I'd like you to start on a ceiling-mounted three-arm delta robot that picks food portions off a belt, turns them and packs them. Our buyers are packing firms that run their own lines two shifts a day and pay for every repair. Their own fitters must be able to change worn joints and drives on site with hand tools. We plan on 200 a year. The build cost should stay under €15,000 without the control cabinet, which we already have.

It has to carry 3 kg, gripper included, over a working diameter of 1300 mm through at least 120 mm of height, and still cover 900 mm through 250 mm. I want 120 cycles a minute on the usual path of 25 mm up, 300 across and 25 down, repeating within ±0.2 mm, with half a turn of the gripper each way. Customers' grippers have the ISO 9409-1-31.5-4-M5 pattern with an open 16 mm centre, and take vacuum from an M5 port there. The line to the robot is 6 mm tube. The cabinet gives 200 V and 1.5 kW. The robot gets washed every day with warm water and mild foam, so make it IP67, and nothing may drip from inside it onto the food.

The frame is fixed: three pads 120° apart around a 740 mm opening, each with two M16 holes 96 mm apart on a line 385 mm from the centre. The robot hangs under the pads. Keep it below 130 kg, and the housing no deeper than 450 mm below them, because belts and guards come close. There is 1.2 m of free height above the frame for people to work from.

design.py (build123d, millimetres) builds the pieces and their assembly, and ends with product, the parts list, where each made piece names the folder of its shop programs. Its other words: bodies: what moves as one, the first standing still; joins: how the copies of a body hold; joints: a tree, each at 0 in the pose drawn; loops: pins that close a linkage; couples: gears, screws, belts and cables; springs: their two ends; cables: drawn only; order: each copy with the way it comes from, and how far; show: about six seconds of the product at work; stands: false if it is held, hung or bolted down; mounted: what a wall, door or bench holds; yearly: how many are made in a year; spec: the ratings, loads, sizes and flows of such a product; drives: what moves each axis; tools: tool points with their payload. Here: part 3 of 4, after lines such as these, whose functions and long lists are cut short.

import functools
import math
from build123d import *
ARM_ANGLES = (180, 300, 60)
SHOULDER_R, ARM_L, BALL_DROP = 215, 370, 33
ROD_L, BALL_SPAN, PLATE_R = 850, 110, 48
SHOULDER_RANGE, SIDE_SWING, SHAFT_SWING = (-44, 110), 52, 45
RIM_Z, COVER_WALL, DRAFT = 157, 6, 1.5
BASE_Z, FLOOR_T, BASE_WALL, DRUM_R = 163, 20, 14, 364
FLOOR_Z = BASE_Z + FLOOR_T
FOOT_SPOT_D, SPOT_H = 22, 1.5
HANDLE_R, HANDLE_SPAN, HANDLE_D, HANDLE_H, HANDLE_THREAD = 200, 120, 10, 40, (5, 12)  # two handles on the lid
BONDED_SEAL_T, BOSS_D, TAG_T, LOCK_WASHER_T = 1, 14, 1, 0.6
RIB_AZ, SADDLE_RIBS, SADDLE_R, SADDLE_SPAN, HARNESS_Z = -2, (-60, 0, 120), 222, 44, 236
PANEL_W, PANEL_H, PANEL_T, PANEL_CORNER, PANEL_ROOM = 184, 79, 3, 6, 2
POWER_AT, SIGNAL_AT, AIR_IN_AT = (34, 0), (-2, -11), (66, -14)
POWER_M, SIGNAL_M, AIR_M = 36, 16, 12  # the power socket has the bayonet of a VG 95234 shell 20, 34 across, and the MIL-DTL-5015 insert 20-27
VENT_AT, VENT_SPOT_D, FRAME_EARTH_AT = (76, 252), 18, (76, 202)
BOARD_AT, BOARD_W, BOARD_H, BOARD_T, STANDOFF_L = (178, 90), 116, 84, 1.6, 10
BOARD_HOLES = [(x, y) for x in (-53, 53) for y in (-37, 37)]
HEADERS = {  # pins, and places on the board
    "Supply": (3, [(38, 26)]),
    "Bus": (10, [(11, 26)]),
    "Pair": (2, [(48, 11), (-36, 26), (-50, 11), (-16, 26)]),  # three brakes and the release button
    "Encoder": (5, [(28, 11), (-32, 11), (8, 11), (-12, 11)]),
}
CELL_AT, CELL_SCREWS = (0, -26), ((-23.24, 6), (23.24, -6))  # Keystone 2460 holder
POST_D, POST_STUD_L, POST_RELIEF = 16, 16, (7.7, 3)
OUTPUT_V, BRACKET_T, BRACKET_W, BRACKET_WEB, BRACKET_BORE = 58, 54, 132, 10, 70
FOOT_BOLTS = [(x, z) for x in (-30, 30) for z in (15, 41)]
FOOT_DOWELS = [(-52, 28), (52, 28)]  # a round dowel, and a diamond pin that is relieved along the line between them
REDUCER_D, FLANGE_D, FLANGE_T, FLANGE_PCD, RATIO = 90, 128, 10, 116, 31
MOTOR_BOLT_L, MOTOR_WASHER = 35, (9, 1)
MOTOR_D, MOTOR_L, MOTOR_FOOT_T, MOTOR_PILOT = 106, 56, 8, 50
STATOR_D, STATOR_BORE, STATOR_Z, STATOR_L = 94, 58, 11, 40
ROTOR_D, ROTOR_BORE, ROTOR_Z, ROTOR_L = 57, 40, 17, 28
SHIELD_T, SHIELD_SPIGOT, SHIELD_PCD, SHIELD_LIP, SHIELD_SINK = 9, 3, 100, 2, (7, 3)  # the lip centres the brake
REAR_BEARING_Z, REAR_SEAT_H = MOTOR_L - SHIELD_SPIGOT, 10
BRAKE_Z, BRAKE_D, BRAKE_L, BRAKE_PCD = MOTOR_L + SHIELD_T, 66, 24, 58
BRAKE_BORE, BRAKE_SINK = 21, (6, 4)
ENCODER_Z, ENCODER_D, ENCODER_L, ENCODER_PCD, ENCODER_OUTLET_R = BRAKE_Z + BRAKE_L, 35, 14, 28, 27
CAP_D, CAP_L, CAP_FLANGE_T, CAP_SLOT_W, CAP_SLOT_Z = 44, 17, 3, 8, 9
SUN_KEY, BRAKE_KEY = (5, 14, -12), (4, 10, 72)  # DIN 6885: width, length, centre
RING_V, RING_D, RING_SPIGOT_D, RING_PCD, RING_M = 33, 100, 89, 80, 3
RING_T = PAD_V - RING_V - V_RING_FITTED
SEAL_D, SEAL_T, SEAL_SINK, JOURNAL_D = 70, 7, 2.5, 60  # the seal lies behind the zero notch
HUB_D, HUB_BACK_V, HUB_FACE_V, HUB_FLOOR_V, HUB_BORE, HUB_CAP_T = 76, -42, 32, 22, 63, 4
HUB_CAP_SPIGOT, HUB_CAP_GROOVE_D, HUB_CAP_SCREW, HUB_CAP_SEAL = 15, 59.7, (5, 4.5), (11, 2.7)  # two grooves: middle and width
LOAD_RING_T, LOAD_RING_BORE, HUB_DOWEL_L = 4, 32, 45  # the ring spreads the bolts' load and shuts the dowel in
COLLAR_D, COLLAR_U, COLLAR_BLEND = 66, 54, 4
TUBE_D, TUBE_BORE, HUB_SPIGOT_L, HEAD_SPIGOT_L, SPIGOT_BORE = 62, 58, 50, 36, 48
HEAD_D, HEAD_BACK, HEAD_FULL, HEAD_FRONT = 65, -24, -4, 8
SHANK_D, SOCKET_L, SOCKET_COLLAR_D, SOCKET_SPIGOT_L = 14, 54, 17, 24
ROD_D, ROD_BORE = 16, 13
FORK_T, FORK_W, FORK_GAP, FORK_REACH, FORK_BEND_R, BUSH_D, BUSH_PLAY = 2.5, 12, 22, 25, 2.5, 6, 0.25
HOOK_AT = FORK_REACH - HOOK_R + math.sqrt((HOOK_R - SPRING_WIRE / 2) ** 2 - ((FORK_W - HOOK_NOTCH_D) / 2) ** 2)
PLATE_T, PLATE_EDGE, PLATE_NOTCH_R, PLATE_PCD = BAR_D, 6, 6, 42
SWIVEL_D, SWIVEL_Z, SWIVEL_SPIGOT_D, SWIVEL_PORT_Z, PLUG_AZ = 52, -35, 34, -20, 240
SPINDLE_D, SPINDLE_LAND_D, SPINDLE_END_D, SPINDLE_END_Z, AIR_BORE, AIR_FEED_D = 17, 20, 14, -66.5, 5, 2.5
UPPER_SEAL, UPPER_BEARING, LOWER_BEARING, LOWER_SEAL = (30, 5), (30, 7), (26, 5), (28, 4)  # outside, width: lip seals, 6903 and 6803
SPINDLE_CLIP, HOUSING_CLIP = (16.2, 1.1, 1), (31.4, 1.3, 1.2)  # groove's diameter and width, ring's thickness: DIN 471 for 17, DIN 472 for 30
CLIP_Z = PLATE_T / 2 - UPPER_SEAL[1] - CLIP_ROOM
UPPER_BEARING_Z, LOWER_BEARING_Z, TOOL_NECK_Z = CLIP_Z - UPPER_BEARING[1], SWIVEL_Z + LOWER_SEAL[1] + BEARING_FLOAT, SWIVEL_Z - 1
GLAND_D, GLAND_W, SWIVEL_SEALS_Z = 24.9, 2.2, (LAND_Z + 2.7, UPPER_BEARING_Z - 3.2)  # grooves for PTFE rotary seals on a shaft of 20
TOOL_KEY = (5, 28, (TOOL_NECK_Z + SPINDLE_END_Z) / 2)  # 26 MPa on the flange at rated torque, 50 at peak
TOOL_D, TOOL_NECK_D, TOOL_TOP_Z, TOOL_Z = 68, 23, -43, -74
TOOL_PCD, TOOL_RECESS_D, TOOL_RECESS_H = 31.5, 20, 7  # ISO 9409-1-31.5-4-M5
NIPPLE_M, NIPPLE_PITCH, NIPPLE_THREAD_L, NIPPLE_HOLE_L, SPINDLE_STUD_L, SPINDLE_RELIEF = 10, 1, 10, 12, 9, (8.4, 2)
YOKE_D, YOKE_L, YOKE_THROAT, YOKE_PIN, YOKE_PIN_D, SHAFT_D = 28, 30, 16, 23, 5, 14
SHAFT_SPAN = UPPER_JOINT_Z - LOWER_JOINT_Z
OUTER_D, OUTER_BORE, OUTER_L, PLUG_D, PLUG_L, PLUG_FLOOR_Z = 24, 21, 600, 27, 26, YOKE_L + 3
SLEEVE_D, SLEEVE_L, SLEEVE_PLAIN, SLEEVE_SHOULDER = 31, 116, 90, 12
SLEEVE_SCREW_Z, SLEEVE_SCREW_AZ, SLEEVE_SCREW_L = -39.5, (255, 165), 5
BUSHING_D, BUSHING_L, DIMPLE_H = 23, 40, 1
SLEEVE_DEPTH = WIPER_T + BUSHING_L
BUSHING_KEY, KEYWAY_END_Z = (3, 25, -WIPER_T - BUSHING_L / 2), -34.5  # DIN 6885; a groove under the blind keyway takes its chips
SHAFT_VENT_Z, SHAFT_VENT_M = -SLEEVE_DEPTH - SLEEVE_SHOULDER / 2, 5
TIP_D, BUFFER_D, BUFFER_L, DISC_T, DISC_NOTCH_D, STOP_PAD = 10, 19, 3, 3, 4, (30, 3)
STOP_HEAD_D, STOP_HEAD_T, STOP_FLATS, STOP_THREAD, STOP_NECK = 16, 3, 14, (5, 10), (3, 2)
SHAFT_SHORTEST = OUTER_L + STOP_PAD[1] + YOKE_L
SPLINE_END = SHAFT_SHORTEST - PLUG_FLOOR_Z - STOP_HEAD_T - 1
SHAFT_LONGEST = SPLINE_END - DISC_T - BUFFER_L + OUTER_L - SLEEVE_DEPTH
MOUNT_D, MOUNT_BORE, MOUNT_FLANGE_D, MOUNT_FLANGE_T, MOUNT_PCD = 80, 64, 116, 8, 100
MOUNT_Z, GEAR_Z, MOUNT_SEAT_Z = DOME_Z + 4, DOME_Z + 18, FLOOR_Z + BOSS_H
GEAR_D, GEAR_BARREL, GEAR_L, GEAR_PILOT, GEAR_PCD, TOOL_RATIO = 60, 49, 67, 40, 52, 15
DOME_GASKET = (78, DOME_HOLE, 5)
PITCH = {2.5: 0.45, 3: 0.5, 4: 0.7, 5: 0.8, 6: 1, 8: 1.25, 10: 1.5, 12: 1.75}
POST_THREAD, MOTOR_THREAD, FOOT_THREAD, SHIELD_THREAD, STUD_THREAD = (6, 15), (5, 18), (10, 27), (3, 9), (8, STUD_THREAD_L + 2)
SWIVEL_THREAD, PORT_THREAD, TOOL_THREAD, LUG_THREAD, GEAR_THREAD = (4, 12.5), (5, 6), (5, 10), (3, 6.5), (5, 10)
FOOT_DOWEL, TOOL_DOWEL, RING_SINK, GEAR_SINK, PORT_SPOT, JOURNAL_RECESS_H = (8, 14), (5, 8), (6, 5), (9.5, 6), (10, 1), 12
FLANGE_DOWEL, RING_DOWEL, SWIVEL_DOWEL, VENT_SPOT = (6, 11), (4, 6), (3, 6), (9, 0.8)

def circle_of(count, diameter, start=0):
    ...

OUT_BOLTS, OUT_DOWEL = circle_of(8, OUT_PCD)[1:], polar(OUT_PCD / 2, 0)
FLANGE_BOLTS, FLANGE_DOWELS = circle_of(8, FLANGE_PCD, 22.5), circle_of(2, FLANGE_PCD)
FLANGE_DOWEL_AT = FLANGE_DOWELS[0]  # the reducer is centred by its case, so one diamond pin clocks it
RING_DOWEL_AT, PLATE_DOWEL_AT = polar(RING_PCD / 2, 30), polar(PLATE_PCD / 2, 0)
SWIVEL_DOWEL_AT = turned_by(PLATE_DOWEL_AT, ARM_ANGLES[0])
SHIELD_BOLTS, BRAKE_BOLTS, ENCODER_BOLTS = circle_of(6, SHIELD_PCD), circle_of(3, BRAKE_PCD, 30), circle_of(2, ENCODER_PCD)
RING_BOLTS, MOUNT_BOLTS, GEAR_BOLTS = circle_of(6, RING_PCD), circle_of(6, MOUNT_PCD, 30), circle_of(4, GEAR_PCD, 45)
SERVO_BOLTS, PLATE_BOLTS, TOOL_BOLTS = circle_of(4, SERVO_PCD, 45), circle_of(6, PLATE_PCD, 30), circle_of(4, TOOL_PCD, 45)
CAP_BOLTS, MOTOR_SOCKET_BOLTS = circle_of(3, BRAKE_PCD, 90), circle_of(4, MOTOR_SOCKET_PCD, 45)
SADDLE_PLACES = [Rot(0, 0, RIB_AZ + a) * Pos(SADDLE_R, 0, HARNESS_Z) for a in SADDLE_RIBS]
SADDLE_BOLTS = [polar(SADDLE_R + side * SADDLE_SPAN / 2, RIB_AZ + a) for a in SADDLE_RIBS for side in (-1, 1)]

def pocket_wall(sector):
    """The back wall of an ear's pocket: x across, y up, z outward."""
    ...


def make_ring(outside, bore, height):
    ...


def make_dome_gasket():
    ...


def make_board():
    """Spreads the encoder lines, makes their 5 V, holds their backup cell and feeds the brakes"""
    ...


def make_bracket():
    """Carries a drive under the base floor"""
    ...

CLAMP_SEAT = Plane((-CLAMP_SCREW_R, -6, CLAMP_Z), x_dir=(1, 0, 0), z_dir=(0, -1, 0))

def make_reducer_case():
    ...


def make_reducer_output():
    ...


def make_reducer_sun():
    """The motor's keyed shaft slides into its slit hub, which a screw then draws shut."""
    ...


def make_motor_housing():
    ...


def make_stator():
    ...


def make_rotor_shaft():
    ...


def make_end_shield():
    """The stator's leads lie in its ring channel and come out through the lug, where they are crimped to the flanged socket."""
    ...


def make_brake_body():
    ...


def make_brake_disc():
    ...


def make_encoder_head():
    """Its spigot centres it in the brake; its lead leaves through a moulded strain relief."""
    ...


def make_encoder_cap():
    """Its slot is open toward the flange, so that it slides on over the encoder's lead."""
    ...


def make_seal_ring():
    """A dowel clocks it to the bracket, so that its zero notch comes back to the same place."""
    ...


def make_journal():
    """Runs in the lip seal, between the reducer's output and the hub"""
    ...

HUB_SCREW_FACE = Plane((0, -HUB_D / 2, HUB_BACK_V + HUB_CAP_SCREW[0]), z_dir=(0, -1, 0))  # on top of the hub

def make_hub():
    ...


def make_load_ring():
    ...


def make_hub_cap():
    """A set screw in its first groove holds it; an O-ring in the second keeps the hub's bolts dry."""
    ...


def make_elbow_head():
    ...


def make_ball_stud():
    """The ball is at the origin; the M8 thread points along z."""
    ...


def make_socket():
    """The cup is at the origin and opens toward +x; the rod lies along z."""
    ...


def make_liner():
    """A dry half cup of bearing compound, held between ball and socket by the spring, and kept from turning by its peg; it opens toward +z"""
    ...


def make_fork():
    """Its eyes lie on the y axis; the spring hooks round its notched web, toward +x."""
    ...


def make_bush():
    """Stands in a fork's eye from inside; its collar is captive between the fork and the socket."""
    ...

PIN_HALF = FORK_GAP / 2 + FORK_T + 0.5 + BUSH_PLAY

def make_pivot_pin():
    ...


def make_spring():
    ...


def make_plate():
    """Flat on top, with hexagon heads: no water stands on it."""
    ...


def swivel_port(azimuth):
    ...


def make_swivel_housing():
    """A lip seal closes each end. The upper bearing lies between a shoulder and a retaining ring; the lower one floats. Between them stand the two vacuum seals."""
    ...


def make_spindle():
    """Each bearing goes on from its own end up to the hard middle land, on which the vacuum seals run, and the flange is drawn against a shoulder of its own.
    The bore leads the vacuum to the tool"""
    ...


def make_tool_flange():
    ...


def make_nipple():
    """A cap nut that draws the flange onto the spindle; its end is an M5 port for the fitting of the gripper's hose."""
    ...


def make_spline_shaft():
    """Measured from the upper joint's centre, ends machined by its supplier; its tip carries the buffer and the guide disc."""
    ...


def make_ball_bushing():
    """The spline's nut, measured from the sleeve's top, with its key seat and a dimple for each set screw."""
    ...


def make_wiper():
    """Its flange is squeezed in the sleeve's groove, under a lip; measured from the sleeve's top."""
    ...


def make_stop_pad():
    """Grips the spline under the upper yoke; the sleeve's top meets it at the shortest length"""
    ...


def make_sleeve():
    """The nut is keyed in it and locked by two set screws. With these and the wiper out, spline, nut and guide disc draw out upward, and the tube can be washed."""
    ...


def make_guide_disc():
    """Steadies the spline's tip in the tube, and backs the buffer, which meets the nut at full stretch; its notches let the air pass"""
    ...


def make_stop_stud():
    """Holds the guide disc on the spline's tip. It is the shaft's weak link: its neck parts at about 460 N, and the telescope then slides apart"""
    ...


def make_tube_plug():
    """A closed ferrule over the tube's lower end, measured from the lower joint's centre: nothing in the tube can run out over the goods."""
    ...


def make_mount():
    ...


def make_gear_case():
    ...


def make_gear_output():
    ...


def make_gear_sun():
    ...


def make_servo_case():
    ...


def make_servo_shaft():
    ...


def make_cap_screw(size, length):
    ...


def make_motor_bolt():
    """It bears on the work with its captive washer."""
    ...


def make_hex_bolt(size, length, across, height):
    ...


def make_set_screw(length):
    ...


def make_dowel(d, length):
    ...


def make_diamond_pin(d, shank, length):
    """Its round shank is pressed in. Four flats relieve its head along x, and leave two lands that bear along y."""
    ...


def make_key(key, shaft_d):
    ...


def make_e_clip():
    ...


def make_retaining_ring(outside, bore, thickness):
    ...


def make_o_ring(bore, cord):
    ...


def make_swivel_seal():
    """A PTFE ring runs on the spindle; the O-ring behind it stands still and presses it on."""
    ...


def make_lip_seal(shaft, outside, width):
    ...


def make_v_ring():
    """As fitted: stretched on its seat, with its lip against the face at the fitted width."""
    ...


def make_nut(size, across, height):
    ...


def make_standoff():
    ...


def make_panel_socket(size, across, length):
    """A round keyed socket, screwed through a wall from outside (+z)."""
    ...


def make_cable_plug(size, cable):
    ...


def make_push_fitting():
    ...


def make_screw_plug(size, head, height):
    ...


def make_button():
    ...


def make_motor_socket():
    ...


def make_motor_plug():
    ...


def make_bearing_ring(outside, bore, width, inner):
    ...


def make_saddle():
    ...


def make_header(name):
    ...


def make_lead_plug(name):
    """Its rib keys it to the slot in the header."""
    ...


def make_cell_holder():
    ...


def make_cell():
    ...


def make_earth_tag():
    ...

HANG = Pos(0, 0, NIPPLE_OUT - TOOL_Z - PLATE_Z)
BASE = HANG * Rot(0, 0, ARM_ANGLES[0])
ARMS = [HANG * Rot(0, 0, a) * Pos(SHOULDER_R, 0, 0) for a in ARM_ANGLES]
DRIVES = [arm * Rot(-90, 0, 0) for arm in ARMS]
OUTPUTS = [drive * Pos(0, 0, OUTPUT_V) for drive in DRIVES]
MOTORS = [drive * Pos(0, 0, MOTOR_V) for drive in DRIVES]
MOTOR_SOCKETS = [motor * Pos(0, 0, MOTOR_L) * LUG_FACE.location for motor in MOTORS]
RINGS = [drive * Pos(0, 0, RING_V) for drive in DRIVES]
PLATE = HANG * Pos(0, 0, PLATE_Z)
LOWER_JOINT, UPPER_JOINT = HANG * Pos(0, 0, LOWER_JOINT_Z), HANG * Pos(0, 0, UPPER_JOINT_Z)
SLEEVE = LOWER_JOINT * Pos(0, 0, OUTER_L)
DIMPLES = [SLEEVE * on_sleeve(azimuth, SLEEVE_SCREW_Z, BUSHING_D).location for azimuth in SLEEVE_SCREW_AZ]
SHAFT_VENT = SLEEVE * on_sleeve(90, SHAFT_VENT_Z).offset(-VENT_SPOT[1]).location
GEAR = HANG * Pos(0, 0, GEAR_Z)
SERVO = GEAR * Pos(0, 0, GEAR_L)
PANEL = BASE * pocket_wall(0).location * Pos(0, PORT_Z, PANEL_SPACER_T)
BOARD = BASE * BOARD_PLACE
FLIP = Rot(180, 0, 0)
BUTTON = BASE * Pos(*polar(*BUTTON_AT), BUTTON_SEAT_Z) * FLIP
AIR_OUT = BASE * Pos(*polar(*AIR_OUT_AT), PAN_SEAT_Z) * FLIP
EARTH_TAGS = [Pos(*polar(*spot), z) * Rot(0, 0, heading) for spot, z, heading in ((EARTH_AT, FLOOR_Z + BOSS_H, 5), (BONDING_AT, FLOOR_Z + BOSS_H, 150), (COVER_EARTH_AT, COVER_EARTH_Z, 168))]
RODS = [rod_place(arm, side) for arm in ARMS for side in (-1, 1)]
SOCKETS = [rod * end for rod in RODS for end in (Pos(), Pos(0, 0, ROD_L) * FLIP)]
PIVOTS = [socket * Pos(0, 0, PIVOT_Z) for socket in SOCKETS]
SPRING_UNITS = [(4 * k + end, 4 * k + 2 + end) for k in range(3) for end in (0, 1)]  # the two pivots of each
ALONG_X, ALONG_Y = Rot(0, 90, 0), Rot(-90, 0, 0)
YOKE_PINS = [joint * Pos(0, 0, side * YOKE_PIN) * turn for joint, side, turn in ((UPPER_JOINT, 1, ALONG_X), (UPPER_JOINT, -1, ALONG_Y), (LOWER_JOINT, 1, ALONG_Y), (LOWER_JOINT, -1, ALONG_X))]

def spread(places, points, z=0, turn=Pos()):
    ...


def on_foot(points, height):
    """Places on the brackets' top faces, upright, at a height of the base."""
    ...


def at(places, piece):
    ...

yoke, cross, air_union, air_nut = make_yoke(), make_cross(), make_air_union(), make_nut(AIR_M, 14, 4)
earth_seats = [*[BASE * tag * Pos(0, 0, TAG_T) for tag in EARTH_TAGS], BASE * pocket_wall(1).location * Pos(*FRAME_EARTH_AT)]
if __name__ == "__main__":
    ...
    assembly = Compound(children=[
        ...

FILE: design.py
        PANEL * Pos(*SIGNAL_AT, PANEL_T) * make_panel_socket(SIGNAL_M, 19, 20),  # Signal socket-1
        PANEL * Pos(*SIGNAL_AT) * FLIP * make_nut(SIGNAL_M, 19, 4),  # Signal nut-1
        PANEL * Pos(*SIGNAL_AT, PANEL_T) * make_cable_plug(SIGNAL_M, 9),  # Signal plug-1
        *at([PANEL * Pos(*AIR_IN_AT, PANEL_T), AIR_OUT], air_union),  # Air union
        *at([PANEL * Pos(*AIR_IN_AT) * FLIP, AIR_OUT * Pos(0, 0, -COVER_WALL) * FLIP], air_nut),  # Air nut
        BASE * pocket_wall(1).location * Pos(*VENT_AT) * make_screw_plug(8, 13, 4),  # Vent-1
        BUTTON * make_button(),  # Release button-1
        BUTTON * Pos(0, 0, -COVER_WALL) * FLIP * make_nut(22, 26, 4),  # Button nut-1
        *at(spread([BOARD], BOARD_HOLES, -STANDOFF_L), make_standoff()),  # Standoff
        BOARD * make_board(),  # Board-1
        *at(spread([BOARD], BOARD_HOLES, BOARD_T), make_cap_screw(3, 6)),  # Board screw
        *at(spread([BOARD], HEADERS["Supply"][1], BOARD_T), make_header("Supply")),  # Supply header
        *at(spread([BOARD], HEADERS["Supply"][1], BOARD_T), make_lead_plug("Supply")),  # Supply plug
        *at(spread([BOARD], HEADERS["Bus"][1], BOARD_T), make_header("Bus")),  # Bus header
        *at(spread([BOARD], HEADERS["Bus"][1], BOARD_T), make_lead_plug("Bus")),  # Bus plug
        *at(spread([BOARD], HEADERS["Pair"][1], BOARD_T), make_header("Pair")),  # Pair header
        *at(spread([BOARD], HEADERS["Pair"][1], BOARD_T), make_lead_plug("Pair")),  # Pair plug
        *at(spread([BOARD], HEADERS["Encoder"][1], BOARD_T), make_header("Encoder")),  # Encoder header
        *at(spread([BOARD], HEADERS["Encoder"][1], BOARD_T), make_lead_plug("Encoder")),  # Encoder plug
        BOARD * Pos(*CELL_AT, BOARD_T) * make_cell_holder(),  # Cell holder-1

        BOARD * Pos(*CELL_AT, BOARD_T + 8.5) * ALONG_X * Pos(0, 0, -25.15) * make_cell(),  # Cell-1
        *at([BASE * place for place in SADDLE_PLACES], make_saddle()),  # Saddle
        *at(spread([BASE], SADDLE_BOLTS, HARNESS_Z + 3), make_cap_screw(4, 10)),  # Saddle screw
        *at([BASE * tag for tag in EARTH_TAGS], make_earth_tag()),  # Earth tag
        *at(earth_seats, make_ring(10, 5.3, LOCK_WASHER_T)),  # Earth washer
        *at(spread(earth_seats[:-1], [(0, 0)], LOCK_WASHER_T), make_cap_screw(5, 10)),  # Earth screw
        earth_seats[-1] * Pos(0, 0, LOCK_WASHER_T) * make_cap_screw(5, 8),  # Frame earth screw-1
        *at(OUTPUTS, make_bracket()),  # Bracket
        *at(on_foot(FOOT_DOWELS[:1], BASE_Z - FOOT_DOWEL[1]), make_dowel(8, 28)),  # Bracket dowel
        *at(on_foot(FOOT_DOWELS[1:], BASE_Z - FOOT_DOWEL[1]), make_diamond_pin(*FOOT_DOWEL, 26)),  # Bracket diamond pin
        *at(on_foot(FOOT_BOLTS, FLOOR_Z - SPOT_H), make_ring(20, 10.5, 2)),  # Bracket washer
        *at(on_foot(FOOT_BOLTS, FLOOR_Z - SPOT_H + 2), make_cap_screw(10, 45)),  # Bracket bolt
        *at(spread(OUTPUTS, [FLANGE_DOWEL_AT], BRACKET_T - FLANGE_DOWEL[1]), make_diamond_pin(*FLANGE_DOWEL, 20)),  # Reducer dowel
        *at(OUTPUTS, make_reducer_case()),  # Reducer case
        *at(OUTPUTS, make_reducer_output()),  # Reducer output
        *at(MOTORS, make_reducer_sun()),  # Reducer sun
        *at([motor * CLAMP_SEAT.location for motor in MOTORS], make_cap_screw(4, 14)),  # Clamp screw
        *at(MOTORS, make_motor_housing()),  # Motor housing
        *at(spread(MOTORS, FLANGE_BOLTS, MOTOR_FOOT_T), make_motor_bolt()),  # Motor bolt
        *at(spread(MOTORS, [(0, 0)], STATOR_Z), make_stator()),  # Stator
        *at(spread(MOTORS, [(0, 0)], ROTOR_Z), make_ring(ROTOR_D, ROTOR_BORE, ROTOR_L)),  # Rotor
        *at(MOTORS, make_rotor_shaft()),  # Rotor shaft
        *at(MOTORS, make_key(SUN_KEY, 14)),  # Sun key
        *at(MOTORS, make_key(BRAKE_KEY, 12)),  # Brake key
        *at(MOTORS, make_bearing_ring(22.8, 17, 10, True)),  # Front inner ring
        *at(MOTORS, make_bearing_ring(35, 23, 10, False)),  # Front outer ring
        *at(spread(MOTORS, [(0, 0)], REAR_BEARING_Z), make_bearing_ring(20.4, 15, 9, True)),  # Rear inner ring
        *at(spread(MOTORS, [(0, 0)], REAR_BEARING_Z), make_bearing_ring(32, 20.6, 9, False)),  # Rear outer ring
        *at(spread(MOTORS, [(0, 0)], REAR_BEARING_Z + 9), make_ring(31.6, 26, 1)),  # Wave spring
        *at(spread(MOTORS, [(0, 0)], MOTOR_L), make_end_shield()),  # End shield
        *at(spread(MOTORS, SHIELD_BOLTS, BRAKE_Z + SHIELD_LIP - SHIELD_SINK[1]), make_cap_screw(3, 16)),  # Shield screw
        *at(MOTOR_SOCKETS, make_motor_socket()),  # Motor socket
        *at(spread(MOTOR_SOCKETS, MOTOR_SOCKET_BOLTS, 2.5), make_cap_screw(3, 8)),  # Socket screw
        *at(MOTOR_SOCKETS, make_motor_plug()),  # Motor plug
        *at(spread(MOTORS, [(0, 0)], BRAKE_Z), make_brake_body()),  # Brake body
        *at(spread(MOTORS, [(0, 0)], BRAKE_Z), make_brake_disc()),  # Brake disc
        *at(spread(MOTORS, [(0, 0)], ENCODER_Z), make_encoder_head()),  # Encoder head
        *at(spread(MOTORS, [(0, 0)], ENCODER_Z + 2), make_ring(18, 8, 8)),  # Encoder disc
        *at(spread(MOTORS, ENCODER_BOLTS, ENCODER_Z + ENCODER_L - 6), make_cap_screw(2.5, 12)),  # Encoder screw
        *at(spread(MOTORS, [(0, 0)], ENCODER_Z), make_encoder_cap()),  # Encoder cap
        *at(spread(MOTORS, CAP_BOLTS, ENCODER_Z + CAP_FLANGE_T), make_cap_screw(3, 8)),  # Encoder cap screw
        *at(spread(MOTORS, BRAKE_BOLTS, ENCODER_Z - BRAKE_SINK[1]), make_cap_screw(3, 30)),  # Brake screw
        *at(RINGS, make_seal_ring()),  # Seal ring
        *at(spread(RINGS, [(0, 0)], RING_T), make_v_ring()),  # V-ring
        *at(spread(RINGS, [(0, 0)], SEAL_SINK), make_lip_seal(JOURNAL_D, SEAL_D, SEAL_T)),  # Shoulder seal
        *at(spread(OUTPUTS, [RING_DOWEL_AT], -RING_DOWEL[1]), make_dowel(RING_DOWEL[0], 12)),  # Ring dowel
        *at(spread(RINGS, RING_BOLTS, RING_SINK[1], FLIP), make_cap_screw(RING_M, 25)),  # Ring screw
        *at(spread(DRIVES, [(0, 0)], HUB_FACE_V), make_journal()),  # Journal
        *at(spread(DRIVES, [OUT_DOWEL], HUB_FLOOR_V + 0.5), make_dowel(6, HUB_DOWEL_L)),  # Hub dowel
        *at(DRIVES, make_hub()),  # Hub
        *at(spread(DRIVES, [(0, 0)], HUB_FLOOR_V - LOAD_RING_T), make_load_ring()),  # Load ring
        *at(spread(DRIVES, OUT_BOLTS, HUB_FLOOR_V - LOAD_RING_T, FLIP), make_cap_screw(6, 50)),  # Hub bolt
        *at(spread(DRIVES, [(0, 0)], HUB_BACK_V), make_hub_cap()),  # Hub cap
        *at(spread(DRIVES, [(0, 0)], HUB_BACK_V + HUB_CAP_SEAL[0]), make_o_ring(59, 2)),  # Hub cap seal
        *at([drive * HUB_SCREW_FACE.offset(8 - (HUB_D - HUB_CAP_GROOVE_D) / 2).location for drive in DRIVES], make_set_screw(8)),  # Hub cap screw
        *at(spread(ARMS, [(COLLAR_U, 0)], 0, ALONG_X), make_ring(TUBE_D, TUBE_BORE, ARM_L + HEAD_BACK - COLLAR_U)),  # Arm tube
        *at(spread(ARMS, [(ARM_L, 0)]), make_elbow_head()),  # Elbow head
        *at([socket * ALONG_X for socket in SOCKETS], make_ball_stud()),  # Ball stud
        *at(SOCKETS, make_socket()),  # Socket
        *at([socket * ALONG_X for socket in SOCKETS], make_liner()),  # Liner
        *at(spread(RODS, [(0, 0)], SOCKET_L), make_ring(ROD_D, ROD_BORE, ROD_L - 2 * SOCKET_L)),  # Rod
        *at(PIVOTS, make_fork()),  # Fork
        *at([pivot * Rot(-90 * side, 0, 0) * Pos(0, 0, FORK_GAP / 2) for pivot in PIVOTS for side in (-1, 1)], make_bush()),  # Bush
        *at([pivot * ALONG_Y for pivot in PIVOTS], make_pivot_pin()),  # Pivot pin
        *at([pivot * ALONG_Y * Pos(0, 0, -PIN_HALF - 0.62) for pivot in PIVOTS], make_e_clip()),  # Pin clip
        *at([PIVOTS[a] * Pos(HOOK_AT, 0) * ALONG_X for a, _ in SPRING_UNITS], make_spring()),  # Spring
        PLATE * Rot(0, 0, ARM_ANGLES[0]) * make_plate(),  # Plate-1
        PLATE * make_swivel_housing(),  # Swivel housing-1
        PLATE * Pos(*SWIVEL_DOWEL_AT, -PLATE_T / 2 - SWIVEL_DOWEL[1]) * make_dowel(SWIVEL_DOWEL[0], 10),  # Swivel dowel-1
        *at(spread([PLATE], PLATE_BOLTS, PLATE_T / 2), make_hex_bolt(4, 25, 7, 2.8)),  # Plate screw
        PLATE * swivel_port(0).location * make_push_fitting(),  # Vacuum fitting-1
        PLATE * swivel_port(PLUG_AZ).location * make_screw_plug(5, 9, 2.5),  # Port plug-1
        PLATE * Pos(0, 0, UPPER_BEARING_Z) * make_bearing_ring(21.2, SPINDLE_D, UPPER_BEARING[1], True),  # Swivel inner ring-1
        PLATE * Pos(0, 0, UPPER_BEARING_Z) * make_bearing_ring(UPPER_BEARING[0], 21.4, UPPER_BEARING[1], False),  # Swivel outer ring-1
        PLATE * Pos(0, 0, LOWER_BEARING_Z) * make_bearing_ring(19.9, SPINDLE_D, LOWER_BEARING[1], True),  # Lower inner ring-1
        PLATE * Pos(0, 0, LOWER_BEARING_Z) * make_bearing_ring(LOWER_BEARING[0], 20.1, LOWER_BEARING[1], False),  # Lower outer ring-1
        PLATE * Pos(0, 0, CLIP_Z) * make_retaining_ring(19.5, SPINDLE_CLIP[0], SPINDLE_CLIP[2]),  # Spindle clip-1
        PLATE * Pos(0, 0, CLIP_Z) * make_retaining_ring(HOUSING_CLIP[0], 26.6, HOUSING_CLIP[2]),  # Housing clip-1
        PLATE * Pos(0, 0, PLATE_T / 2) * FLIP * make_lip_seal(SPINDLE_D, *UPPER_SEAL),  # Upper lip seal-1
        PLATE * Pos(0, 0, SWIVEL_Z) * make_lip_seal(SPINDLE_D, *LOWER_SEAL),  # Lower lip seal-1
        PLATE * make_spindle(),  # Spindle-1
        *at([PLATE * Pos(0, 0, z) for z in SWIVEL_SEALS_Z], make_swivel_seal()),  # Swivel seal
        PLATE * make_key(TOOL_KEY, SPINDLE_END_D),  # Tool key-1
        PLATE * make_tool_flange(),  # Tool flange-1
        PLATE * Pos(0, 0, TOOL_Z + TOOL_RECESS_H) * make_nipple(),  # Nipple-1
        *at([UPPER_JOINT * FLIP, UPPER_JOINT * Rot(0, 0, 90), LOWER_JOINT * Rot(0, 0, 90) * FLIP, LOWER_JOINT], yoke),  # Yoke
        *at([UPPER_JOINT, LOWER_JOINT], cross),  # Cross
        *at([place * Pos(0, 0, 1 - YOKE_D / 2) for place in YOKE_PINS], make_dowel(YOKE_PIN_D + 0.04, YOKE_D - 2)),  # Yoke pin
        UPPER_JOINT * make_spline_shaft(),  # Spline shaft-1
        UPPER_JOINT * Pos(0, 0, DISC_T - SPLINE_END) * make_guide_disc(),  # Guide disc-1
        UPPER_JOINT * Pos(0, 0, DISC_T - SPLINE_END) * make_ring(BUFFER_D, TIP_D - 0.2, BUFFER_L),  # Buffer-1
        UPPER_JOINT * Pos(0, 0, -SPLINE_END) * make_stop_stud(),  # Stop stud-1
        UPPER_JOINT * Pos(0, 0, -YOKE_L - STOP_PAD[1]) * make_stop_pad(),  # Stop pad-1
        SLEEVE * make_sleeve(),  # Sleeve-1
        SLEEVE * make_ball_bushing(),  # Ball bushing-1
        SLEEVE * make_key(BUSHING_KEY, BUSHING_D),  # Bushing key-1
        SLEEVE * make_wiper(),  # Wiper-1
        *at([seat * Pos(0, 0, SLEEVE_SCREW_L - DIMPLE_H) for seat in DIMPLES], make_set_screw(SLEEVE_SCREW_L)),  # Sleeve screw
        SHAFT_VENT * make_screw_plug(SHAFT_VENT_M, 8, 3),  # Shaft vent-1
        LOWER_JOINT * Pos(0, 0, PLUG_FLOOR_Z) * make_ring(OUTER_D, OUTER_BORE, OUTER_L - SLEEVE_DEPTH - SLEEVE_SHOULDER - PLUG_FLOOR_Z),  # Outer tube-1
        LOWER_JOINT * make_tube_plug(),  # Tube plug-1
        HANG * make_mount(),  # Mount-1
        *at(spread([HANG], MOUNT_BOLTS, MOUNT_SEAT_Z + MOUNT_FLANGE_T), make_cap_screw(6, 20)),  # Mount bolt
        HANG * Pos(0, 0, MOUNT_Z) * make_lip_seal(SHAFT_D, 24, 7),  # Mount seal-1
        HANG * Pos(0, 0, MOUNT_Z - DOME_GASKET[2]) * make_dome_gasket(),  # Dome gasket-1
        GEAR * make_gear_case(),  # Gear case-1
        GEAR * make_gear_output(),  # Gear output-1
        GEAR * make_gear_sun(),  # Gear sun-1
        *at(spread([HANG], GEAR_BOLTS, MOUNT_Z + GEAR_SINK[1], FLIP), make_cap_screw(GEAR_THREAD[0], 16)),  # Gear screw
        SERVO * make_servo_case(),  # Servo case-1
        SERVO * make_servo_shaft(),  # Servo shaft-1
        *at(spread([SERVO], SERVO_BOLTS, 7), make_cap_screw(5, 16)),  # Servo screw
    ])


# ---- The product


def point(place, x=0, y=0, z=0):
    return [round(c, 3) for c in (place * Pos(x, y, z)).position]


def way(place, x=0, y=0, z=0):
    return [round(c, 6) for c in ((place * Pos(x, y, z)).position - place.position).normalized()]


def copies(name, count, group=0):
    """The names of a piece's copies, in the given group of that many."""
    return [f"{name}-{group * count + i + 1}" for i in range(count)]


def each(group, *names):
    return [f"{name}-{group + 1}" for name in names]


def thread(male, size, at, z0, z1, pitch=None):
    return {"male": male, "d": size, "pitch": pitch or PITCH[size], "from": [*at, z0], "to": [*at, z1]}


def made(folder, material, finish, **more):
    return {"folder": folder, "material": material, "finish": finish, **more}


def bought(name, material, finish, grams=None, **more):
    return {"bought": name, "material": material, "finish": finish, **({"grams": grams} if grams else {}), **more}


def standard(name):
    return {"bought": name, "finish": "stainless steel"}


def sealing_screw(size, length):
    return bought(f"self-sealing socket screw M{size} x {length}, with an FKM O-ring in its head", "stainless steel", "stainless steel", threads=[thread(True, size, (0, 0), 0, -length)])


WHITE, GREY, DARK, CARBON = "#e6e6e8 paint", "#606166 paint", "#2b2b31 paint", "#17171a plastic"
ALUMINIUM, CAST, STAINLESS, EPDM, ACETAL = "aluminium 6061-T6", "aluminium A356", "stainless steel 304", "rubber EPDM", "acetal (POM)"
HARD_STAINLESS = "stainless steel 420"
BEARING_COMPOUND = "PPSU"  # its PTFE-filled food grade for dry bearings: 60 MPa, PV 0.4 MPa m/s
BLACK_ANODISED, GREY_ANODISED = "#1e1e24 anodised aluminium", "#616267 anodised aluminium"
REDUCER = "two-stage planetary reducer 31:1, size 90 flange output on taper bearings, 130 N m, 320 N m peak, 1 arcmin, keyed clamp hub 14, two dowel holes 6 H7, food-grade grease"
MOTOR = "frameless servo motor 94 x 40, 200 V 1000 W, 3.2 N m, 9.6 N m peak, 3000 rpm"
BRAKE = "spring-applied holding brake 66 x 24, 4 N m, 24 V 10 W"
ENCODER = "absolute kit encoder 35 mm, 20 bit, multi-turn with battery backup, 5 V serial"
GEARBOX = "two-stage planetary gearbox 15:1, size 60, hardened shaft 14 on taper bearings for 3 kN of thrust, 28 N m, 45 N m peak"
SERVO_MOTOR = "AC servo motor 60 mm, 200 V 200 W, 0.64 N m, 1.9 N m peak, 3000 rpm, with absolute encoder"
CARDAN = "stainless universal joint 28 x 60, bores 14, needle bearings, 45 degrees, 45 N m"
SPLINE = "stainless ball spline 14 with a sealed, keyed nut 23 x 40, food-grade grease, 30 N m running, 74 N m static"

PIECES = {
    "Base": made("base", CAST, WHITE),
    "Cover": made("cover", CAST, WHITE),
    "Band": made("band", EPDM, "black rubber"),
    "Lid": made("lid", STAINLESS, "stainless steel"),
    "Lid handle": bought("bow handle 10 x 120 x 40, tapped M5", "stainless steel", "stainless steel", threads=[thread(False, 5, p, 0, HANDLE_THREAD[1]) for p in circle_of(2, HANDLE_SPAN, 90)]),
    "Handle screw": sealing_screw(5, 12),
    "Lid gasket": made("lid_gasket", EPDM, "black rubber"),
    "Lid washer": bought("bonded seal for M8, 8.7 x 16 x 1, stainless ring with FKM lip", "stainless steel", "stainless steel"),
    "Lid bolt": standard("ISO4017 M8x20"),
    "Long post": made("long_post", ALUMINIUM, "aluminium", threads=[thread(True, 10, (0, 0), POST_RELIEF[1], POST_STUD_L)]),
    "Short post": made("short_post", ALUMINIUM, "aluminium", threads=[thread(True, 10, (0, 0), POST_RELIEF[1], POST_STUD_L)]),
    "Cover washer": bought("bonded seal for M6, 6.7 x 11 x 1, stainless ring with FKM lip", "stainless steel", "stainless steel"),
    "Cover bolt": standard("ISO4017 M6x20"),
    "Bolt cap": bought("push-on cap for M6 hexagon heads", "HDPE", "white plastic"),
    "Panel gasket": made("panel_gasket", EPDM, "black rubber"),
    "Panel": made("panel", "aluminium 5052-H32", "#3c3d42 anodised aluminium"),
    "Panel spacer": bought("spacer 7 x 5.3 x 3", "stainless steel", "stainless steel"),
    "Panel screw": standard("ISO4762 M5x12"),
    "Power socket": bought("keyed panel socket M36, bayonet shell 20, insert 20-27, 14 poles, 500 V AC 700 V DC, 22 A, IP67", "aluminium", "nickel", 70, threads=[thread(True, POWER_M, (0, 0), 0, -20, 1.5)]),
    "Power nut": bought("earthing lock nut M36 x 1.5, with cutting edges", "brass", "nickel", threads=[thread(False, POWER_M, (0, 0), 0, 5, 1.5)]),
    "Power plug": bought("keyed cable plug, bayonet shell 20, insert 20-27, 14 poles, 500 V AC 700 V DC, 22 A, IP67", "aluminium", "nickel", 80),
    "Signal socket": bought("keyed panel socket M16, 14 poles, 150 V 3 A, IP67", "brass", "nickel", 30, threads=[thread(True, SIGNAL_M, (0, 0), 0, -20, 1.5)]),
    "Signal nut": bought("lock nut M16 x 1.5", "brass", "nickel", threads=[thread(False, SIGNAL_M, (0, 0), 0, 4, 1.5)]),
    "Signal plug": bought("keyed bayonet cable plug M16, 14 poles, 150 V 3 A, IP67", "brass", "nickel", 35),
    "Air union": bought("push-in bulkhead union M12 for 6 mm tube, with a seal under its collar", "stainless steel", "stainless steel", threads=[thread(True, AIR_M, (0, 0), 0, -18, 1)]),
    "Air nut": bought("lock nut M12 x 1", "stainless steel", "stainless steel", threads=[thread(False, AIR_M, (0, 0), 0, 4, 1)]),
    "Vent": bought("membrane breather plug M8, IP67", "PA6", "black plastic", threads=[thread(True, 8, (0, 0), 0, -6.4)]),
    "Release button": bought("push button 22 mm, normally open, 24 V 3 A, IP67", "PA6", "#1b2430 plastic", 40, threads=[thread(True, 22, (0, 0), 0, -16, 1)]),
    "Button nut": bought("lock nut M22 x 1", "PA6", "black plastic", threads=[thread(False, 22, (0, 0), 0, 4, 1)]),
    "Standoff": bought("hexagon standoff M3 x 10, male and female", "brass", "nickel", threads=[thread(True, 3, (0, 0), 0, -6), thread(False, 3, (0, 0), STANDOFF_L, STANDOFF_L - 7)]),
    "Board": made("board", "FR4", "green plastic"),
    "Board screw": standard("ISO4762 M3x6"),
    **{f"{name} header": bought(f"JST XH header, {pins} pins, 3 A", "PA6", "white plastic") for name, (pins, _) in HEADERS.items()},
    **{f"{name} plug": bought(f"keyed crimp plug for JST XH, {pins} ways, 3 A", "PA6", "white plastic") for name, (pins, _) in HEADERS.items()},
    "Cell holder": bought("board holder for one AA cell", "PP", "black plastic"),
    "Cell": bought("primary lithium cell ER14505, AA size, 3.6 V 2000 mAh", "steel", "#3d3f8f plastic", 18),
    "Saddle": bought("cable saddle 31 x 7", "PA6", "white plastic"),
    "Saddle screw": standard("ISO4762 M4x10"),
    "Earth tag": bought("ring terminal M5 for 1.5 mm2", "copper", "tin"),
    "Earth washer": bought("serrated lock washer DIN 6798 A 5.3", "stainless steel", "stainless steel"),
    "Earth screw": standard("ISO4762 M5x10"),
    "Frame earth screw": standard("ISO4762 M5x8"),
    "Bracket": made("bracket", ALUMINIUM, "aluminium"),
    "Bracket dowel": standard("ISO2338 8x28"),
    "Bracket diamond pin": bought("diamond locating pin 8 x 26, hardened, shank p6, head f7", "stainless steel", "stainless steel"),  # shorter than the round dowel, which enters first
    "Bracket washer": standard("ISO7089 M10"),
    "Bracket bolt": standard("ISO4762 M10x45"),
    "Reducer dowel": bought("diamond locating pin 6 x 20, hardened, shank p6, head f7", "stainless steel", "stainless steel"),  # it clocks the case; the motor bolts carry its 320 N m
    "Reducer case": bought(REDUCER, "steel", "blackened steel", 2240),
    "Reducer output": bought(REDUCER, "steel", "steel", 900, threads=[thread(False, 6, (x, -y), 0, 12) for x, y in OUT_BOLTS]),
    "Reducer sun": bought(REDUCER, "steel", "steel", 110, threads=[{"male": False, "d": 4, "pitch": PITCH[4], "from": point(CLAMP_SEAT.location, z=-6.75), "to": point(CLAMP_SEAT.location, z=-16)}]),
    "Clamp screw": bought(REDUCER, "steel", "blackened steel", 2, threads=[thread(True, 4, (0, 0), 0, -14)]),
    "Motor housing": made("motor_housing", ALUMINIUM, BLACK_ANODISED),
    "Motor bolt": bought("socket screw M5 x 35, class 12.9, with a captive hardened washer 9 x 1", "steel", "blackened steel",  # at 8 N m, 8 kN: the eight hold 550 N m by friction
                         threads=[thread(True, MOTOR_THREAD[0], (0, 0), 0, MOTOR_WASHER[1] - MOTOR_BOLT_L)]),
    "Stator": bought(MOTOR, "steel", "copper", 1150),
    "Rotor": bought(MOTOR, "steel", "nickel", 280),
    "Rotor shaft": made("rotor_shaft", "alloy steel 42CrMo4", "steel"),
    "Sun key": bought("parallel key DIN 6885 A 5 x 5 x 14", "steel", "steel"),
    "Brake key": bought("parallel key DIN 6885 A 4 x 4 x 10", "steel", "steel"),
    "Front inner ring": {"bought": "BEARING 6003"},
    "Front outer ring": {"bought": "BEARING 6003"},
    "Rear inner ring": {"bought": "BEARING 6002"},
    "Rear outer ring": {"bought": "BEARING 6002"},
    "Wave spring": bought("wave spring washer for a 32 mm bearing, 2 mm free, 60 N", "spring steel", "blackened steel", 1),
    "End shield": made("end_shield", ALUMINIUM, BLACK_ANODISED),
    "Shield screw": standard("ISO4762 M3x16"),
    "Motor socket": bought("keyed flanged motor socket M17, 3 poles and earth, 630 V 20 A", "brass", "nickel", 30),
    "Socket screw": standard("ISO4762 M3x8"),
    "Motor plug": bought("keyed motor plug M17, 3 poles and earth, 630 V 20 A", "brass", "nickel", 55),
    "Brake body": bought(BRAKE, "steel", "zinc steel", 480, threads=[thread(False, 2.5, p, BRAKE_L, BRAKE_L - 6) for p in ENCODER_BOLTS]
                         + [thread(False, 3, p, BRAKE_L, BRAKE_L - 7) for p in CAP_BOLTS]),
    "Brake disc": bought(BRAKE, "steel", "#6b5a45 paint", 60),
    "Encoder head": bought(ENCODER, "PA6", "black plastic", 25),
    "Encoder disc": bought(ENCODER, "aluminium", "aluminium", 5),
    "Encoder screw": standard("ISO4762 M2.5x12"),
    "Encoder cap": made("encoder_cap", ALUMINIUM, BLACK_ANODISED),
    "Encoder cap screw": standard("ISO4762 M3x8"),
    "Brake screw": standard("ISO4762 M3x30"),
    "Seal ring": made("seal_ring", ALUMINIUM, BLACK_ANODISED),
    "V-ring": bought("V-ring V-90A FKM, 11 wide when free", "rubber FKM", "black rubber", 20),
    "Shoulder seal": bought("rotary shaft seal 60 x 70 x 7 FKM, two lips", "rubber FKM", "black rubber", 18),
    "Ring dowel": standard("ISO2338 4x12"),
    "Ring screw": sealing_screw(RING_M, 25),
    "Journal": made("journal", "stainless steel 303", "stainless steel"),
    "Hub dowel": standard("ISO2338 6x45"),
    "Hub": made("hub", CAST, DARK),
    "Load ring": made("load_ring", STAINLESS, "stainless steel"),
    "Hub bolt": {"bought": "ISO4762 M6x50", "finish": "blackened steel"},  # class 12.9 at 17 N m, 16 kN: the seven hold 420 N m by friction, with about 90 MPa under the load ring
    "Hub cap": made("hub_cap", ACETAL, "black plastic"),
    "Hub cap seal": {"bought": "ORING 59x2"},
    "Hub cap screw": standard("ISO4026 M4x8"),
    "Arm tube": bought("roll-wrapped carbon fibre tube 62 x 58, cut to 292", "carbon fibre", CARBON, 171),
    "Elbow head": made("elbow_head", CAST, GREY),  # temper T6, like the hub
    "Ball stud": made("ball_stud", HARD_STAINLESS, "stainless steel"),  # at 12 N m, 7.5 kN: its collar stays shut under the rod's force
    "Socket": made("socket", ALUMINIUM, GREY_ANODISED),
    "Liner": made("liner", BEARING_COMPOUND, "#616267 plastic"),
    "Rod": bought("roll-wrapped carbon fibre tube 16 x 13, cut to 742", "carbon fibre", CARBON, 79),
    "Fork": made("fork", STAINLESS, "#222226 paint"),
    "Bush": made("bush", ACETAL, "black plastic"),
    "Pivot pin": made("pivot_pin", "stainless steel 303", "stainless steel"),
    "Pin clip": standard("DIN6799 3.2"),
    "Spring": made("spring", STAINLESS, "#222226 paint"),
    "Plate": made("plate", "aluminium 7075-T6", GREY_ANODISED),
    "Swivel housing": made("swivel_housing", ALUMINIUM, "#e2e2e4 anodised aluminium"),
    "Swivel dowel": standard("ISO2338 3x10"),
    "Plate screw": standard("ISO4017 M4x25"),
    "Vacuum fitting": bought("push-in fitting M5 for 6 mm tube", "PP", "white plastic", 4, threads=[thread(True, 5, (0, 0), 0, -4)]),
    "Port plug": bought("sealing plug M5", "PA6", "black plastic", threads=[thread(True, 5, (0, 0), 0, -4)]),
    "Swivel inner ring": standard("BEARING 6903"),  # both tool bearings are stainless, 2RS
    "Swivel outer ring": standard("BEARING 6903"),
    "Lower inner ring": standard("BEARING 6803"),
    "Lower outer ring": standard("BEARING 6803"),
    "Spindle clip": bought("retaining ring without lugs for a 17 mm shaft, 1 thick, DIN 471 groove", "stainless spring steel 301", "stainless steel", flexible=True),
    "Housing clip": bought("retaining ring without lugs for a 30 mm bore, 1.2 thick, DIN 472 groove", "stainless spring steel 301", "stainless steel", flexible=True),
    "Upper lip seal": bought("rotary shaft seal 17 x 30 x 5 FKM, two lips", "rubber FKM", "black rubber", 4),
    "Lower lip seal": bought("rotary shaft seal 17 x 28 x 4 FKM, two lips", "rubber FKM", "black rubber", 3),

    "Spindle": made("spindle", HARD_STAINLESS, "stainless steel",
                    threads=[thread(True, NIPPLE_M, (0, 0), SPINDLE_END_Z - SPINDLE_RELIEF[1], SPINDLE_END_Z - SPINDLE_STUD_L, NIPPLE_PITCH)]),
    "Swivel seal": bought("rotary seal set for a 20 mm shaft, groove 24.9 x 2.2: filled PTFE ring on an FKM O-ring, 1 m/s", "rubber FKM", "black rubber"),
    "Tool key": bought("parallel key DIN 6885 A 5 x 5 x 28", "stainless steel", "stainless steel"),
    "Tool flange": made("tool_flange", ALUMINIUM, BLACK_ANODISED),
    "Nipple": made("nipple", "stainless steel 303", "stainless steel", threads=[thread(False, NIPPLE_M, (0, 0), 0, -NIPPLE_THREAD_L, NIPPLE_PITCH)]),
    "Yoke": bought(CARDAN, "stainless steel", "stainless steel", 65),
    "Cross": bought(CARDAN, "stainless steel", "stainless steel", 20),
    "Yoke pin": bought("coiled spring pin ISO 8750 5 x 26", "stainless steel", "stainless steel"),
    "Spline shaft": bought(SPLINE, "stainless steel", "stainless steel", 670, threads=[thread(False, STOP_THREAD[0], (0, 0), -SPLINE_END, STOP_THREAD[1] + 2 - SPLINE_END)]),
    "Guide disc": made("guide_disc", ACETAL, "white plastic"),
    "Buffer": bought("polyurethane washer 19 x 10 x 3, 90 Shore A", "TPU", "#a5452c rubber", 1),
    "Stop stud": made("stop_stud", ACETAL, "white plastic", threads=[thread(True, STOP_THREAD[0], (0, 0), STOP_NECK[1], STOP_THREAD[1])]),
    "Stop pad": bought("end buffer for ball spline 14, 30 x 3 NBR", "rubber NBR", "black rubber"),
    "Sleeve": made("sleeve", ALUMINIUM, BLACK_ANODISED),
    "Ball bushing": bought(SPLINE, "stainless steel", "stainless steel", 65),
    "Bushing key": bought("parallel key DIN 6885 A 3 x 3 x 25", "stainless steel", "stainless steel"),
    "Wiper": bought("snap-in wiper for ball spline 14, groove 28.4 x 2, NBR", "rubber NBR", "black rubber"),
    "Sleeve screw": standard("ISO4026 M4x5"),  # thread locker seals it
    "Shaft vent": bought("membrane breather plug M5, IP67", "PA6", "black plastic", threads=[thread(True, SHAFT_VENT_M, (0, 0), 0, -4)]),
    "Outer tube": bought("roll-wrapped carbon fibre tube 24 x 21, cut to 512", "carbon fibre", CARBON, 84),
    "Tube plug": made("tube_plug", HARD_STAINLESS, "blackened steel"),
    "Mount": made("mount", ALUMINIUM, "aluminium"),
    "Mount bolt": standard("ISO4762 M6x20"),
    "Mount seal": bought("rotary shaft seal 14 x 24 x 7 FKM, two lips", "rubber FKM", "black rubber", 4),
    "Dome gasket": made("dome_gasket", EPDM, "black rubber"),
    "Gear case": bought(GEARBOX, "steel", "aluminium", 1000,
                        threads=[thread(False, GEAR_THREAD[0], p, 0, GEAR_THREAD[1]) for p in GEAR_BOLTS] + [thread(False, 5, p, GEAR_L, GEAR_L - 11) for p in SERVO_BOLTS]),
    "Gear output": bought(GEARBOX, "steel", "stainless steel", 95),
    "Gear sun": bought(GEARBOX, "steel", "steel", 80),
    "Gear screw": sealing_screw(GEAR_THREAD[0], 16),
    "Servo case": bought(SERVO_MOTOR, "aluminium", "black paint", 850),
    "Servo shaft": bought(SERVO_MOTOR, "steel", "steel", 53),
    "Servo screw": standard("ISO4762 M5x16"),
}

UPRIGHT = [0, 0, 1]
BALL_RANGE = {"tilt": [-SIDE_SWING, SIDE_SWING], "lean": [-SIDE_SWING, SIDE_SWING], "turn": [-110, 110]}
ROD_NAMES = [f"{k + 1}{side}" for k in range(3) for side in "ab"]
SPRING_NAMES = [f"{end} spring {k + 1}" for k in range(3) for end in ("elbow", "plate")]
PLATE_STUDS = [f"Ball stud-{2 * i + 2}" for i in range(6)]
BOARD_HEADERS, BOARD_PLUGS = ([c for name, (_, places) in HEADERS.items() for c in copies(f"{name} {half}", len(places))] for half in ("header", "plug"))

# Ball studs, the nipple and every screw on a moving link or in a drive go in with medium thread locker.
# The shoulders have no stops, and one reaches an end of its range only while the other two move as well
# The controller keeps the plate in its working room, clear of the flat rod positions: 1300 across for 140 of height, then narrowing to 1040 at 300.
#   In it the telescope is 695 to 1123 long, the universal joints bend 43 degrees, and the tool is 420 N/mm stiff or more (9000 at the centre).
#   200 N at the tool put 120 N into a rod at the centre, 520 N at most within 1040, and 640 N at the worst point of the rim; a rod buckles at 2450 N.
#   At 640 N a liner's pressure is 9 MPa in the mean and 21 at its peak.
# On the centre line the stroke is 500, with 7 of overrun to a cushion at each end: the outer tube's length gives no more.
#   In jogging, and until the axes are zeroed, the drivers are limited to 40 N m, or 420 N on the telescope; a harder pull parts the stop stud.
# The telescope is closed. A pick changes the air in it by about 0.1 bar, which evens out through a membrane at its top.
# The middle shaft carries 22 N m when the rotation's peak of 16 passes the bent joints: 136 MPa on the pin holes of its hardened stubs.
bodies = {"base": ["Base-1"]}
joins, joints, loops, couples, drives, springs = [], [], [], [], [], []
for k in range(3):
    n, axis = k + 1, way(DRIVES[k], z=1)
    bodies[f"arm {n}"] = [*each(k, "Reducer output", "Journal", "Hub dowel", "Hub", "Load ring", "Hub cap", "Hub cap seal", "Hub cap screw", "Arm tube", "Elbow head"),
                          *copies("Hub bolt", 7, k), f"Ball stud-{4 * k + 1}", f"Ball stud-{4 * k + 3}"]
    bodies[f"rotor {n}"] = each(k, "Rotor shaft", "Rotor", "Reducer sun", "Clamp screw", "Sun key", "Brake key", "Front inner ring", "Rear inner ring", "Brake disc", "Encoder disc")
    joins += [[*each(k, a, b), how] for a, b, how in (
        ("Stator", "Motor housing", "glue"), ("Rotor", "Rotor shaft", "glue"), ("Front inner ring", "Rotor shaft", "press"), ("Rear inner ring", "Rotor shaft", "press"),
        ("Encoder disc", "Rotor shaft", "glue"), ("Reducer sun", "Rotor shaft", "clamp"), ("Shoulder seal", "Seal ring", "press"), ("V-ring", "Seal ring", "press"),
        ("Ring dowel", "Seal ring", "press"), ("Hub dowel", "Journal", "press"), ("Arm tube", "Hub", "glue"), ("Elbow head", "Arm tube", "glue"))]
    joins += [[*each(k, "Journal", face), "glue"] for face in ("Reducer output", "Hub")]  # flange sealant between bolted faces
    joins += [[dowel, f"Bracket-{n}", "press"] for dowel in each(k, "Bracket dowel", "Bracket diamond pin", "Reducer dowel")]  # a jig on their flats sets the diamond pins
    joints += [{"name": f"shoulder {n}", "type": "hinge", "on": "base", "moves": f"arm {n}", "at": point(DRIVES[k]), "axis": axis, "range": list(SHOULDER_RANGE)},
               {"name": f"rotor {n}", "type": "hinge", "on": "base", "moves": f"rotor {n}", "at": point(MOTORS[k]), "axis": axis}]
    couples.append({"follows": f"rotor {n}", "drive": f"shoulder {n}", "ratio": RATIO, "between": each(k, "Reducer sun", "Reducer output"), "unit": True})
    drives.append({"joint": f"shoulder {n}", "by": each(k, "Stator", "Rotor"), "rated": 93, "peak": 280, "speed": 580, "brake": True})
for i, name in enumerate(ROD_NAMES):
    axis = way(DRIVES[i // 2], z=1)
    bodies[f"rod {name}"] = [f"Rod-{i + 1}", *[c for piece in ("Socket", "Liner", "Pivot pin", "Pin clip") for c in copies(piece, 2, i)]]
    joints.append({"name": f"elbow {name}", "type": "ball", "on": f"arm {i // 2 + 1}", "moves": f"rod {name}", "at": point(RODS[i]), "axis": axis, "range": BALL_RANGE})
    if i:
        loops.append({"between": [f"rod {name}", "plate"], "type": "ball", "at": point(RODS[i], z=ROD_L)})
    else:
        joints.append({"name": "plate ball", "type": "ball", "on": f"rod {name}", "moves": "plate", "at": point(RODS[i], z=ROD_L), "axis": axis, "range": BALL_RANGE})
for i in range(len(SOCKETS)):
    joins += [[f"Socket-{i + 1}", f"Rod-{i // 2 + 1}", "glue"], [*each(i, "Pivot pin", "Socket"), "press"]]
    # Moulded liners and bushes are push fits, and some are loose: in use the ball holds the liner, and the socket the bush
    joins += [[*each(i, "Liner", "Socket"), "press"], *[[bush, f"Fork-{i + 1}", "press"] for bush in copies("Bush", 2, i)]]
# A spring pulls its rods onto their balls with 187 N. Its length never changes, so it moves as one body with the forks that it is hooked on
for i, (name, (a, b)) in enumerate(zip(SPRING_NAMES, SPRING_UNITS)):
    bodies[name] = [f"Spring-{i + 1}", f"Fork-{a + 1}", f"Fork-{b + 1}", *copies("Bush", 2, a), *copies("Bush", 2, b)]
    joints.append({"name": name, "type": "hinge", "on": f"rod {ROD_NAMES[a // 2]}", "moves": name, "at": point(PIVOTS[a]), "axis": way(PIVOTS[a], y=1), "range": [-SIDE_SWING, SIDE_SWING]})
    loops += [{"between": [name, f"rod {ROD_NAMES[b // 2]}"], "at": point(PIVOTS[b], y=side * FORK_GAP / 2), "axis": way(PIVOTS[a], y=1)} for side in (-1, 1)]
    springs.append({"copy": f"Spring-{i + 1}", "from": [name, point(PIVOTS[a], HOOK_AT)], "to": [name, point(PIVOTS[b], HOOK_AT)]})
    joins += [[f"Spring-{i + 1}", f"Fork-{fork + 1}", "linked"] for fork in (a, b)]
bodies |= {
    "plate": ["Plate-1", "Swivel housing-1", "Swivel dowel-1", "Vacuum fitting-1", "Port plug-1", *copies("Plate screw", 6), *PLATE_STUDS, *copies("Swivel seal", 2),
              *each(0, "Swivel outer ring", "Lower outer ring", "Housing clip", "Upper lip seal", "Lower lip seal")],
    "tool": ["Spindle-1", "Tool key-1", "Tool flange-1", "Nipple-1", "Yoke-4", "Yoke pin-4", "Swivel inner ring-1", "Lower inner ring-1", "Spindle clip-1"],
    "servo rotor": ["Servo shaft-1", "Gear sun-1"],
    "gear output": ["Gear output-1", "Yoke-1", "Yoke pin-1"],
    "upper cross": ["Cross-1"],
    "inner shaft": ["Spline shaft-1", "Yoke-2", "Yoke pin-2", "Guide disc-1", "Buffer-1", "Stop stud-1", "Stop pad-1"],
    "outer shaft": ["Outer tube-1", "Sleeve-1", "Wiper-1", "Tube plug-1", "Yoke-3", "Yoke pin-3", "Ball bushing-1", "Bushing key-1", "Shaft vent-1", *copies("Sleeve screw", 2)],
    "lower cross": ["Cross-2"],
}
joins += [[*each(k, f"{name} plug", f"{name} socket"), "press"] for name, count in (("Power", 1), ("Signal", 1), ("Motor", 3)) for k in range(count)]  # bayonet locks
joins += [[spacer, "Panel gasket-1", "press"] for spacer in copies("Panel spacer", 8)]
joins += [["Mount seal-1", "Mount-1", "press"], ["Dome gasket-1", "Mount-1", "glue"],
          ["Outer tube-1", "Sleeve-1", "glue"], ["Tube plug-1", "Outer tube-1", "glue"], ["Wiper-1", "Sleeve-1", "snap"],
          ["Cell holder-1", "Board-1", "solder"], ["Cell-1", "Cell holder-1", "snap"], *[[*each(i, "Bolt cap", "Cover bolt"), "press"] for i in range(6)],
          *[[header, "Board-1", "solder"] for header in BOARD_HEADERS], *[[plug, header, "press"] for plug, header in zip(BOARD_PLUGS, BOARD_HEADERS)],
          *[[ring, "Spindle-1", "press"] for ring in each(0, "Swivel inner ring", "Lower inner ring")], ["Stop pad-1", "Spline shaft-1", "press"],
          *[[piece, "Swivel housing-1", "press"] for piece in each(0, "Swivel dowel", "Swivel outer ring", "Upper lip seal", "Lower lip seal")],
          *[[pin, shaft, "press"] for pin, shaft in zip(copies("Yoke pin", 4), ("Gear output-1", "Spline shaft-1", "Tube plug-1", "Spindle-1"))]]
joints += [
    {"name": "rotation", "type": "hinge", "on": "base", "moves": "gear output", "at": point(GEAR), "axis": UPRIGHT, "range": [-360, 360]},
    {"name": "servo rotor", "type": "hinge", "on": "base", "moves": "servo rotor", "at": point(SERVO), "axis": UPRIGHT},
    {"name": "upper cross", "type": "hinge", "on": "gear output", "moves": "upper cross", "at": point(UPPER_JOINT), "axis": [1, 0, 0], "range": [-SHAFT_SWING, SHAFT_SWING]},
    {"name": "shaft swing", "type": "hinge", "on": "upper cross", "moves": "inner shaft", "at": point(UPPER_JOINT), "axis": [0, 1, 0], "range": [-SHAFT_SWING, SHAFT_SWING]},
    {"name": "telescope", "type": "slide", "on": "inner shaft", "moves": "outer shaft", "at": point(SLEEVE), "axis": [0, 0, -1],
     "range": [round(SHAFT_SHORTEST - SHAFT_SPAN, 1), round(SHAFT_LONGEST - SHAFT_SPAN, 1)]},
    {"name": "lower cross", "type": "hinge", "on": "outer shaft", "moves": "lower cross", "at": point(LOWER_JOINT), "axis": [0, 1, 0], "range": [-SHAFT_SWING, SHAFT_SWING]},
    {"name": "spindle", "type": "hinge", "on": "plate", "moves": "tool", "at": point(PLATE), "axis": UPRIGHT},
]
loops += [{"between": ["lower cross", "tool"], "at": point(LOWER_JOINT, side * (YOKE_D / 2 - 2)), "axis": [1, 0, 0]} for side in (-1, 1)]
couples.append({"follows": "servo rotor", "drive": "rotation", "ratio": TOOL_RATIO, "between": ["Gear sun-1", "Gear output-1"], "unit": True})
drives.append({"joint": "rotation", "by": ["Servo case-1", "Servo shaft-1"], "rated": 8.5, "peak": 16, "speed": 1200, "brake": False})


def put(names, direction=None, travel=30):
    step = {"put": [names] if isinstance(names, str) else names}
    return step | ({"from": direction, "travel": travel} if direction else {})


def group(name, *steps):
    return {"group": name, "steps": list(steps)}


ABOVE, BENEATH = UPRIGHT, [0, 0, -1]


def drive_steps(k):
    """A shoulder drive is built on the bench, and bolted under the base. The rotor turns freely until it is clamped in the reducer; brake and encoder follow."""
    n, back, front, side = k + 1, way(DRIVES[k], z=1), way(DRIVES[k], z=-1), way(DRIVES[k], x=1)
    return [
        group(f"rotor {n}", put(f"Rotor shaft-{n}"), put(f"Rotor-{n}", back, 90), put(each(k, "Front inner ring", "Front outer ring"), front, 40),
              put(each(k, "Rear inner ring", "Rear outer ring"), back, 55), put(each(k, "Sun key", "Brake key"), side, 10)),
        group(f"motor {n}", put(f"Motor housing-{n}"), put(f"Stator-{n}", back, 55), put(f"@rotor {n}", back, 90), put(f"Wave spring-{n}", back, 45),
              put(f"End shield-{n}", back, 55), put(copies("Shield screw", 6, k), back, 25), put(f"Motor socket-{n}", ABOVE, 10), put(copies("Socket screw", 4, k), ABOVE)),
        group(f"drive {n}", put(f"Bracket-{n}"), put(each(k, "Bracket dowel", "Bracket diamond pin"), ABOVE, 20), put(f"Reducer dowel-{n}", back, 20),
              put(each(k, "Reducer case", "Reducer output", "Reducer sun", "Clamp screw"), back, 65),
              put(f"@motor {n}", back, 30), put(copies("Motor bolt", 8, k), back, 80), put(each(k, "Brake body", "Brake disc"), back, 45), put(copies("Brake screw", 3, k), back, 45),
              put(each(k, "Encoder head", "Encoder disc"), back, 20), put(copies("Encoder screw", 2, k), back, 20),
              put(f"Encoder cap-{n}", back, 25), put(copies("Encoder cap screw", 3, k), back, 25)),
        put(f"@drive {n}", BENEATH, 30), put(copies("Bracket washer", 4, k), ABOVE, 160), put(copies("Bracket bolt", 4, k), ABOVE, 190), put(f"Motor plug-{n}", ABOVE, 270),
    ]


def arm_steps(k):
    """The seal ring closes the cover; the bonded arm is bolted to the reducer through its journal."""
    n, back, front, out = k + 1, way(DRIVES[k], z=1), way(DRIVES[k], z=-1), way(DRIVES[k], x=1)
    return [
        group(f"ring {n}", put(f"Seal ring-{n}"), put(f"Shoulder seal-{n}", front, 15), put(f"Ring dowel-{n}", back, 15), put(f"V-ring-{n}", back, 40)),
        put(f"@ring {n}", front, 35), put(copies("Ring screw", 6, k), front, 35),
        group(f"journal {n}", put(f"Journal-{n}"), put(f"Hub dowel-{n}", front, 40)),
        put(f"@journal {n}", front, 40),
        group(f"arm {n}", put(f"Hub-{n}"), put(f"Arm tube-{n}", out, 60), put(f"Elbow head-{n}", out, 45), put(f"Ball stud-{4 * k + 1}", front, 20), put(f"Ball stud-{4 * k + 3}", back, 20)),
        put(f"@arm {n}", front, 10), put(f"Load ring-{n}", front, 70), put(copies("Hub bolt", 7, k), front, 115),
        group(f"hub cap {n}", put(f"Hub cap-{n}"), put(f"Hub cap seal-{n}", back, 8)), put(f"@hub cap {n}", front, 16), put(f"Hub cap screw-{n}", ABOVE, 10),
    ]
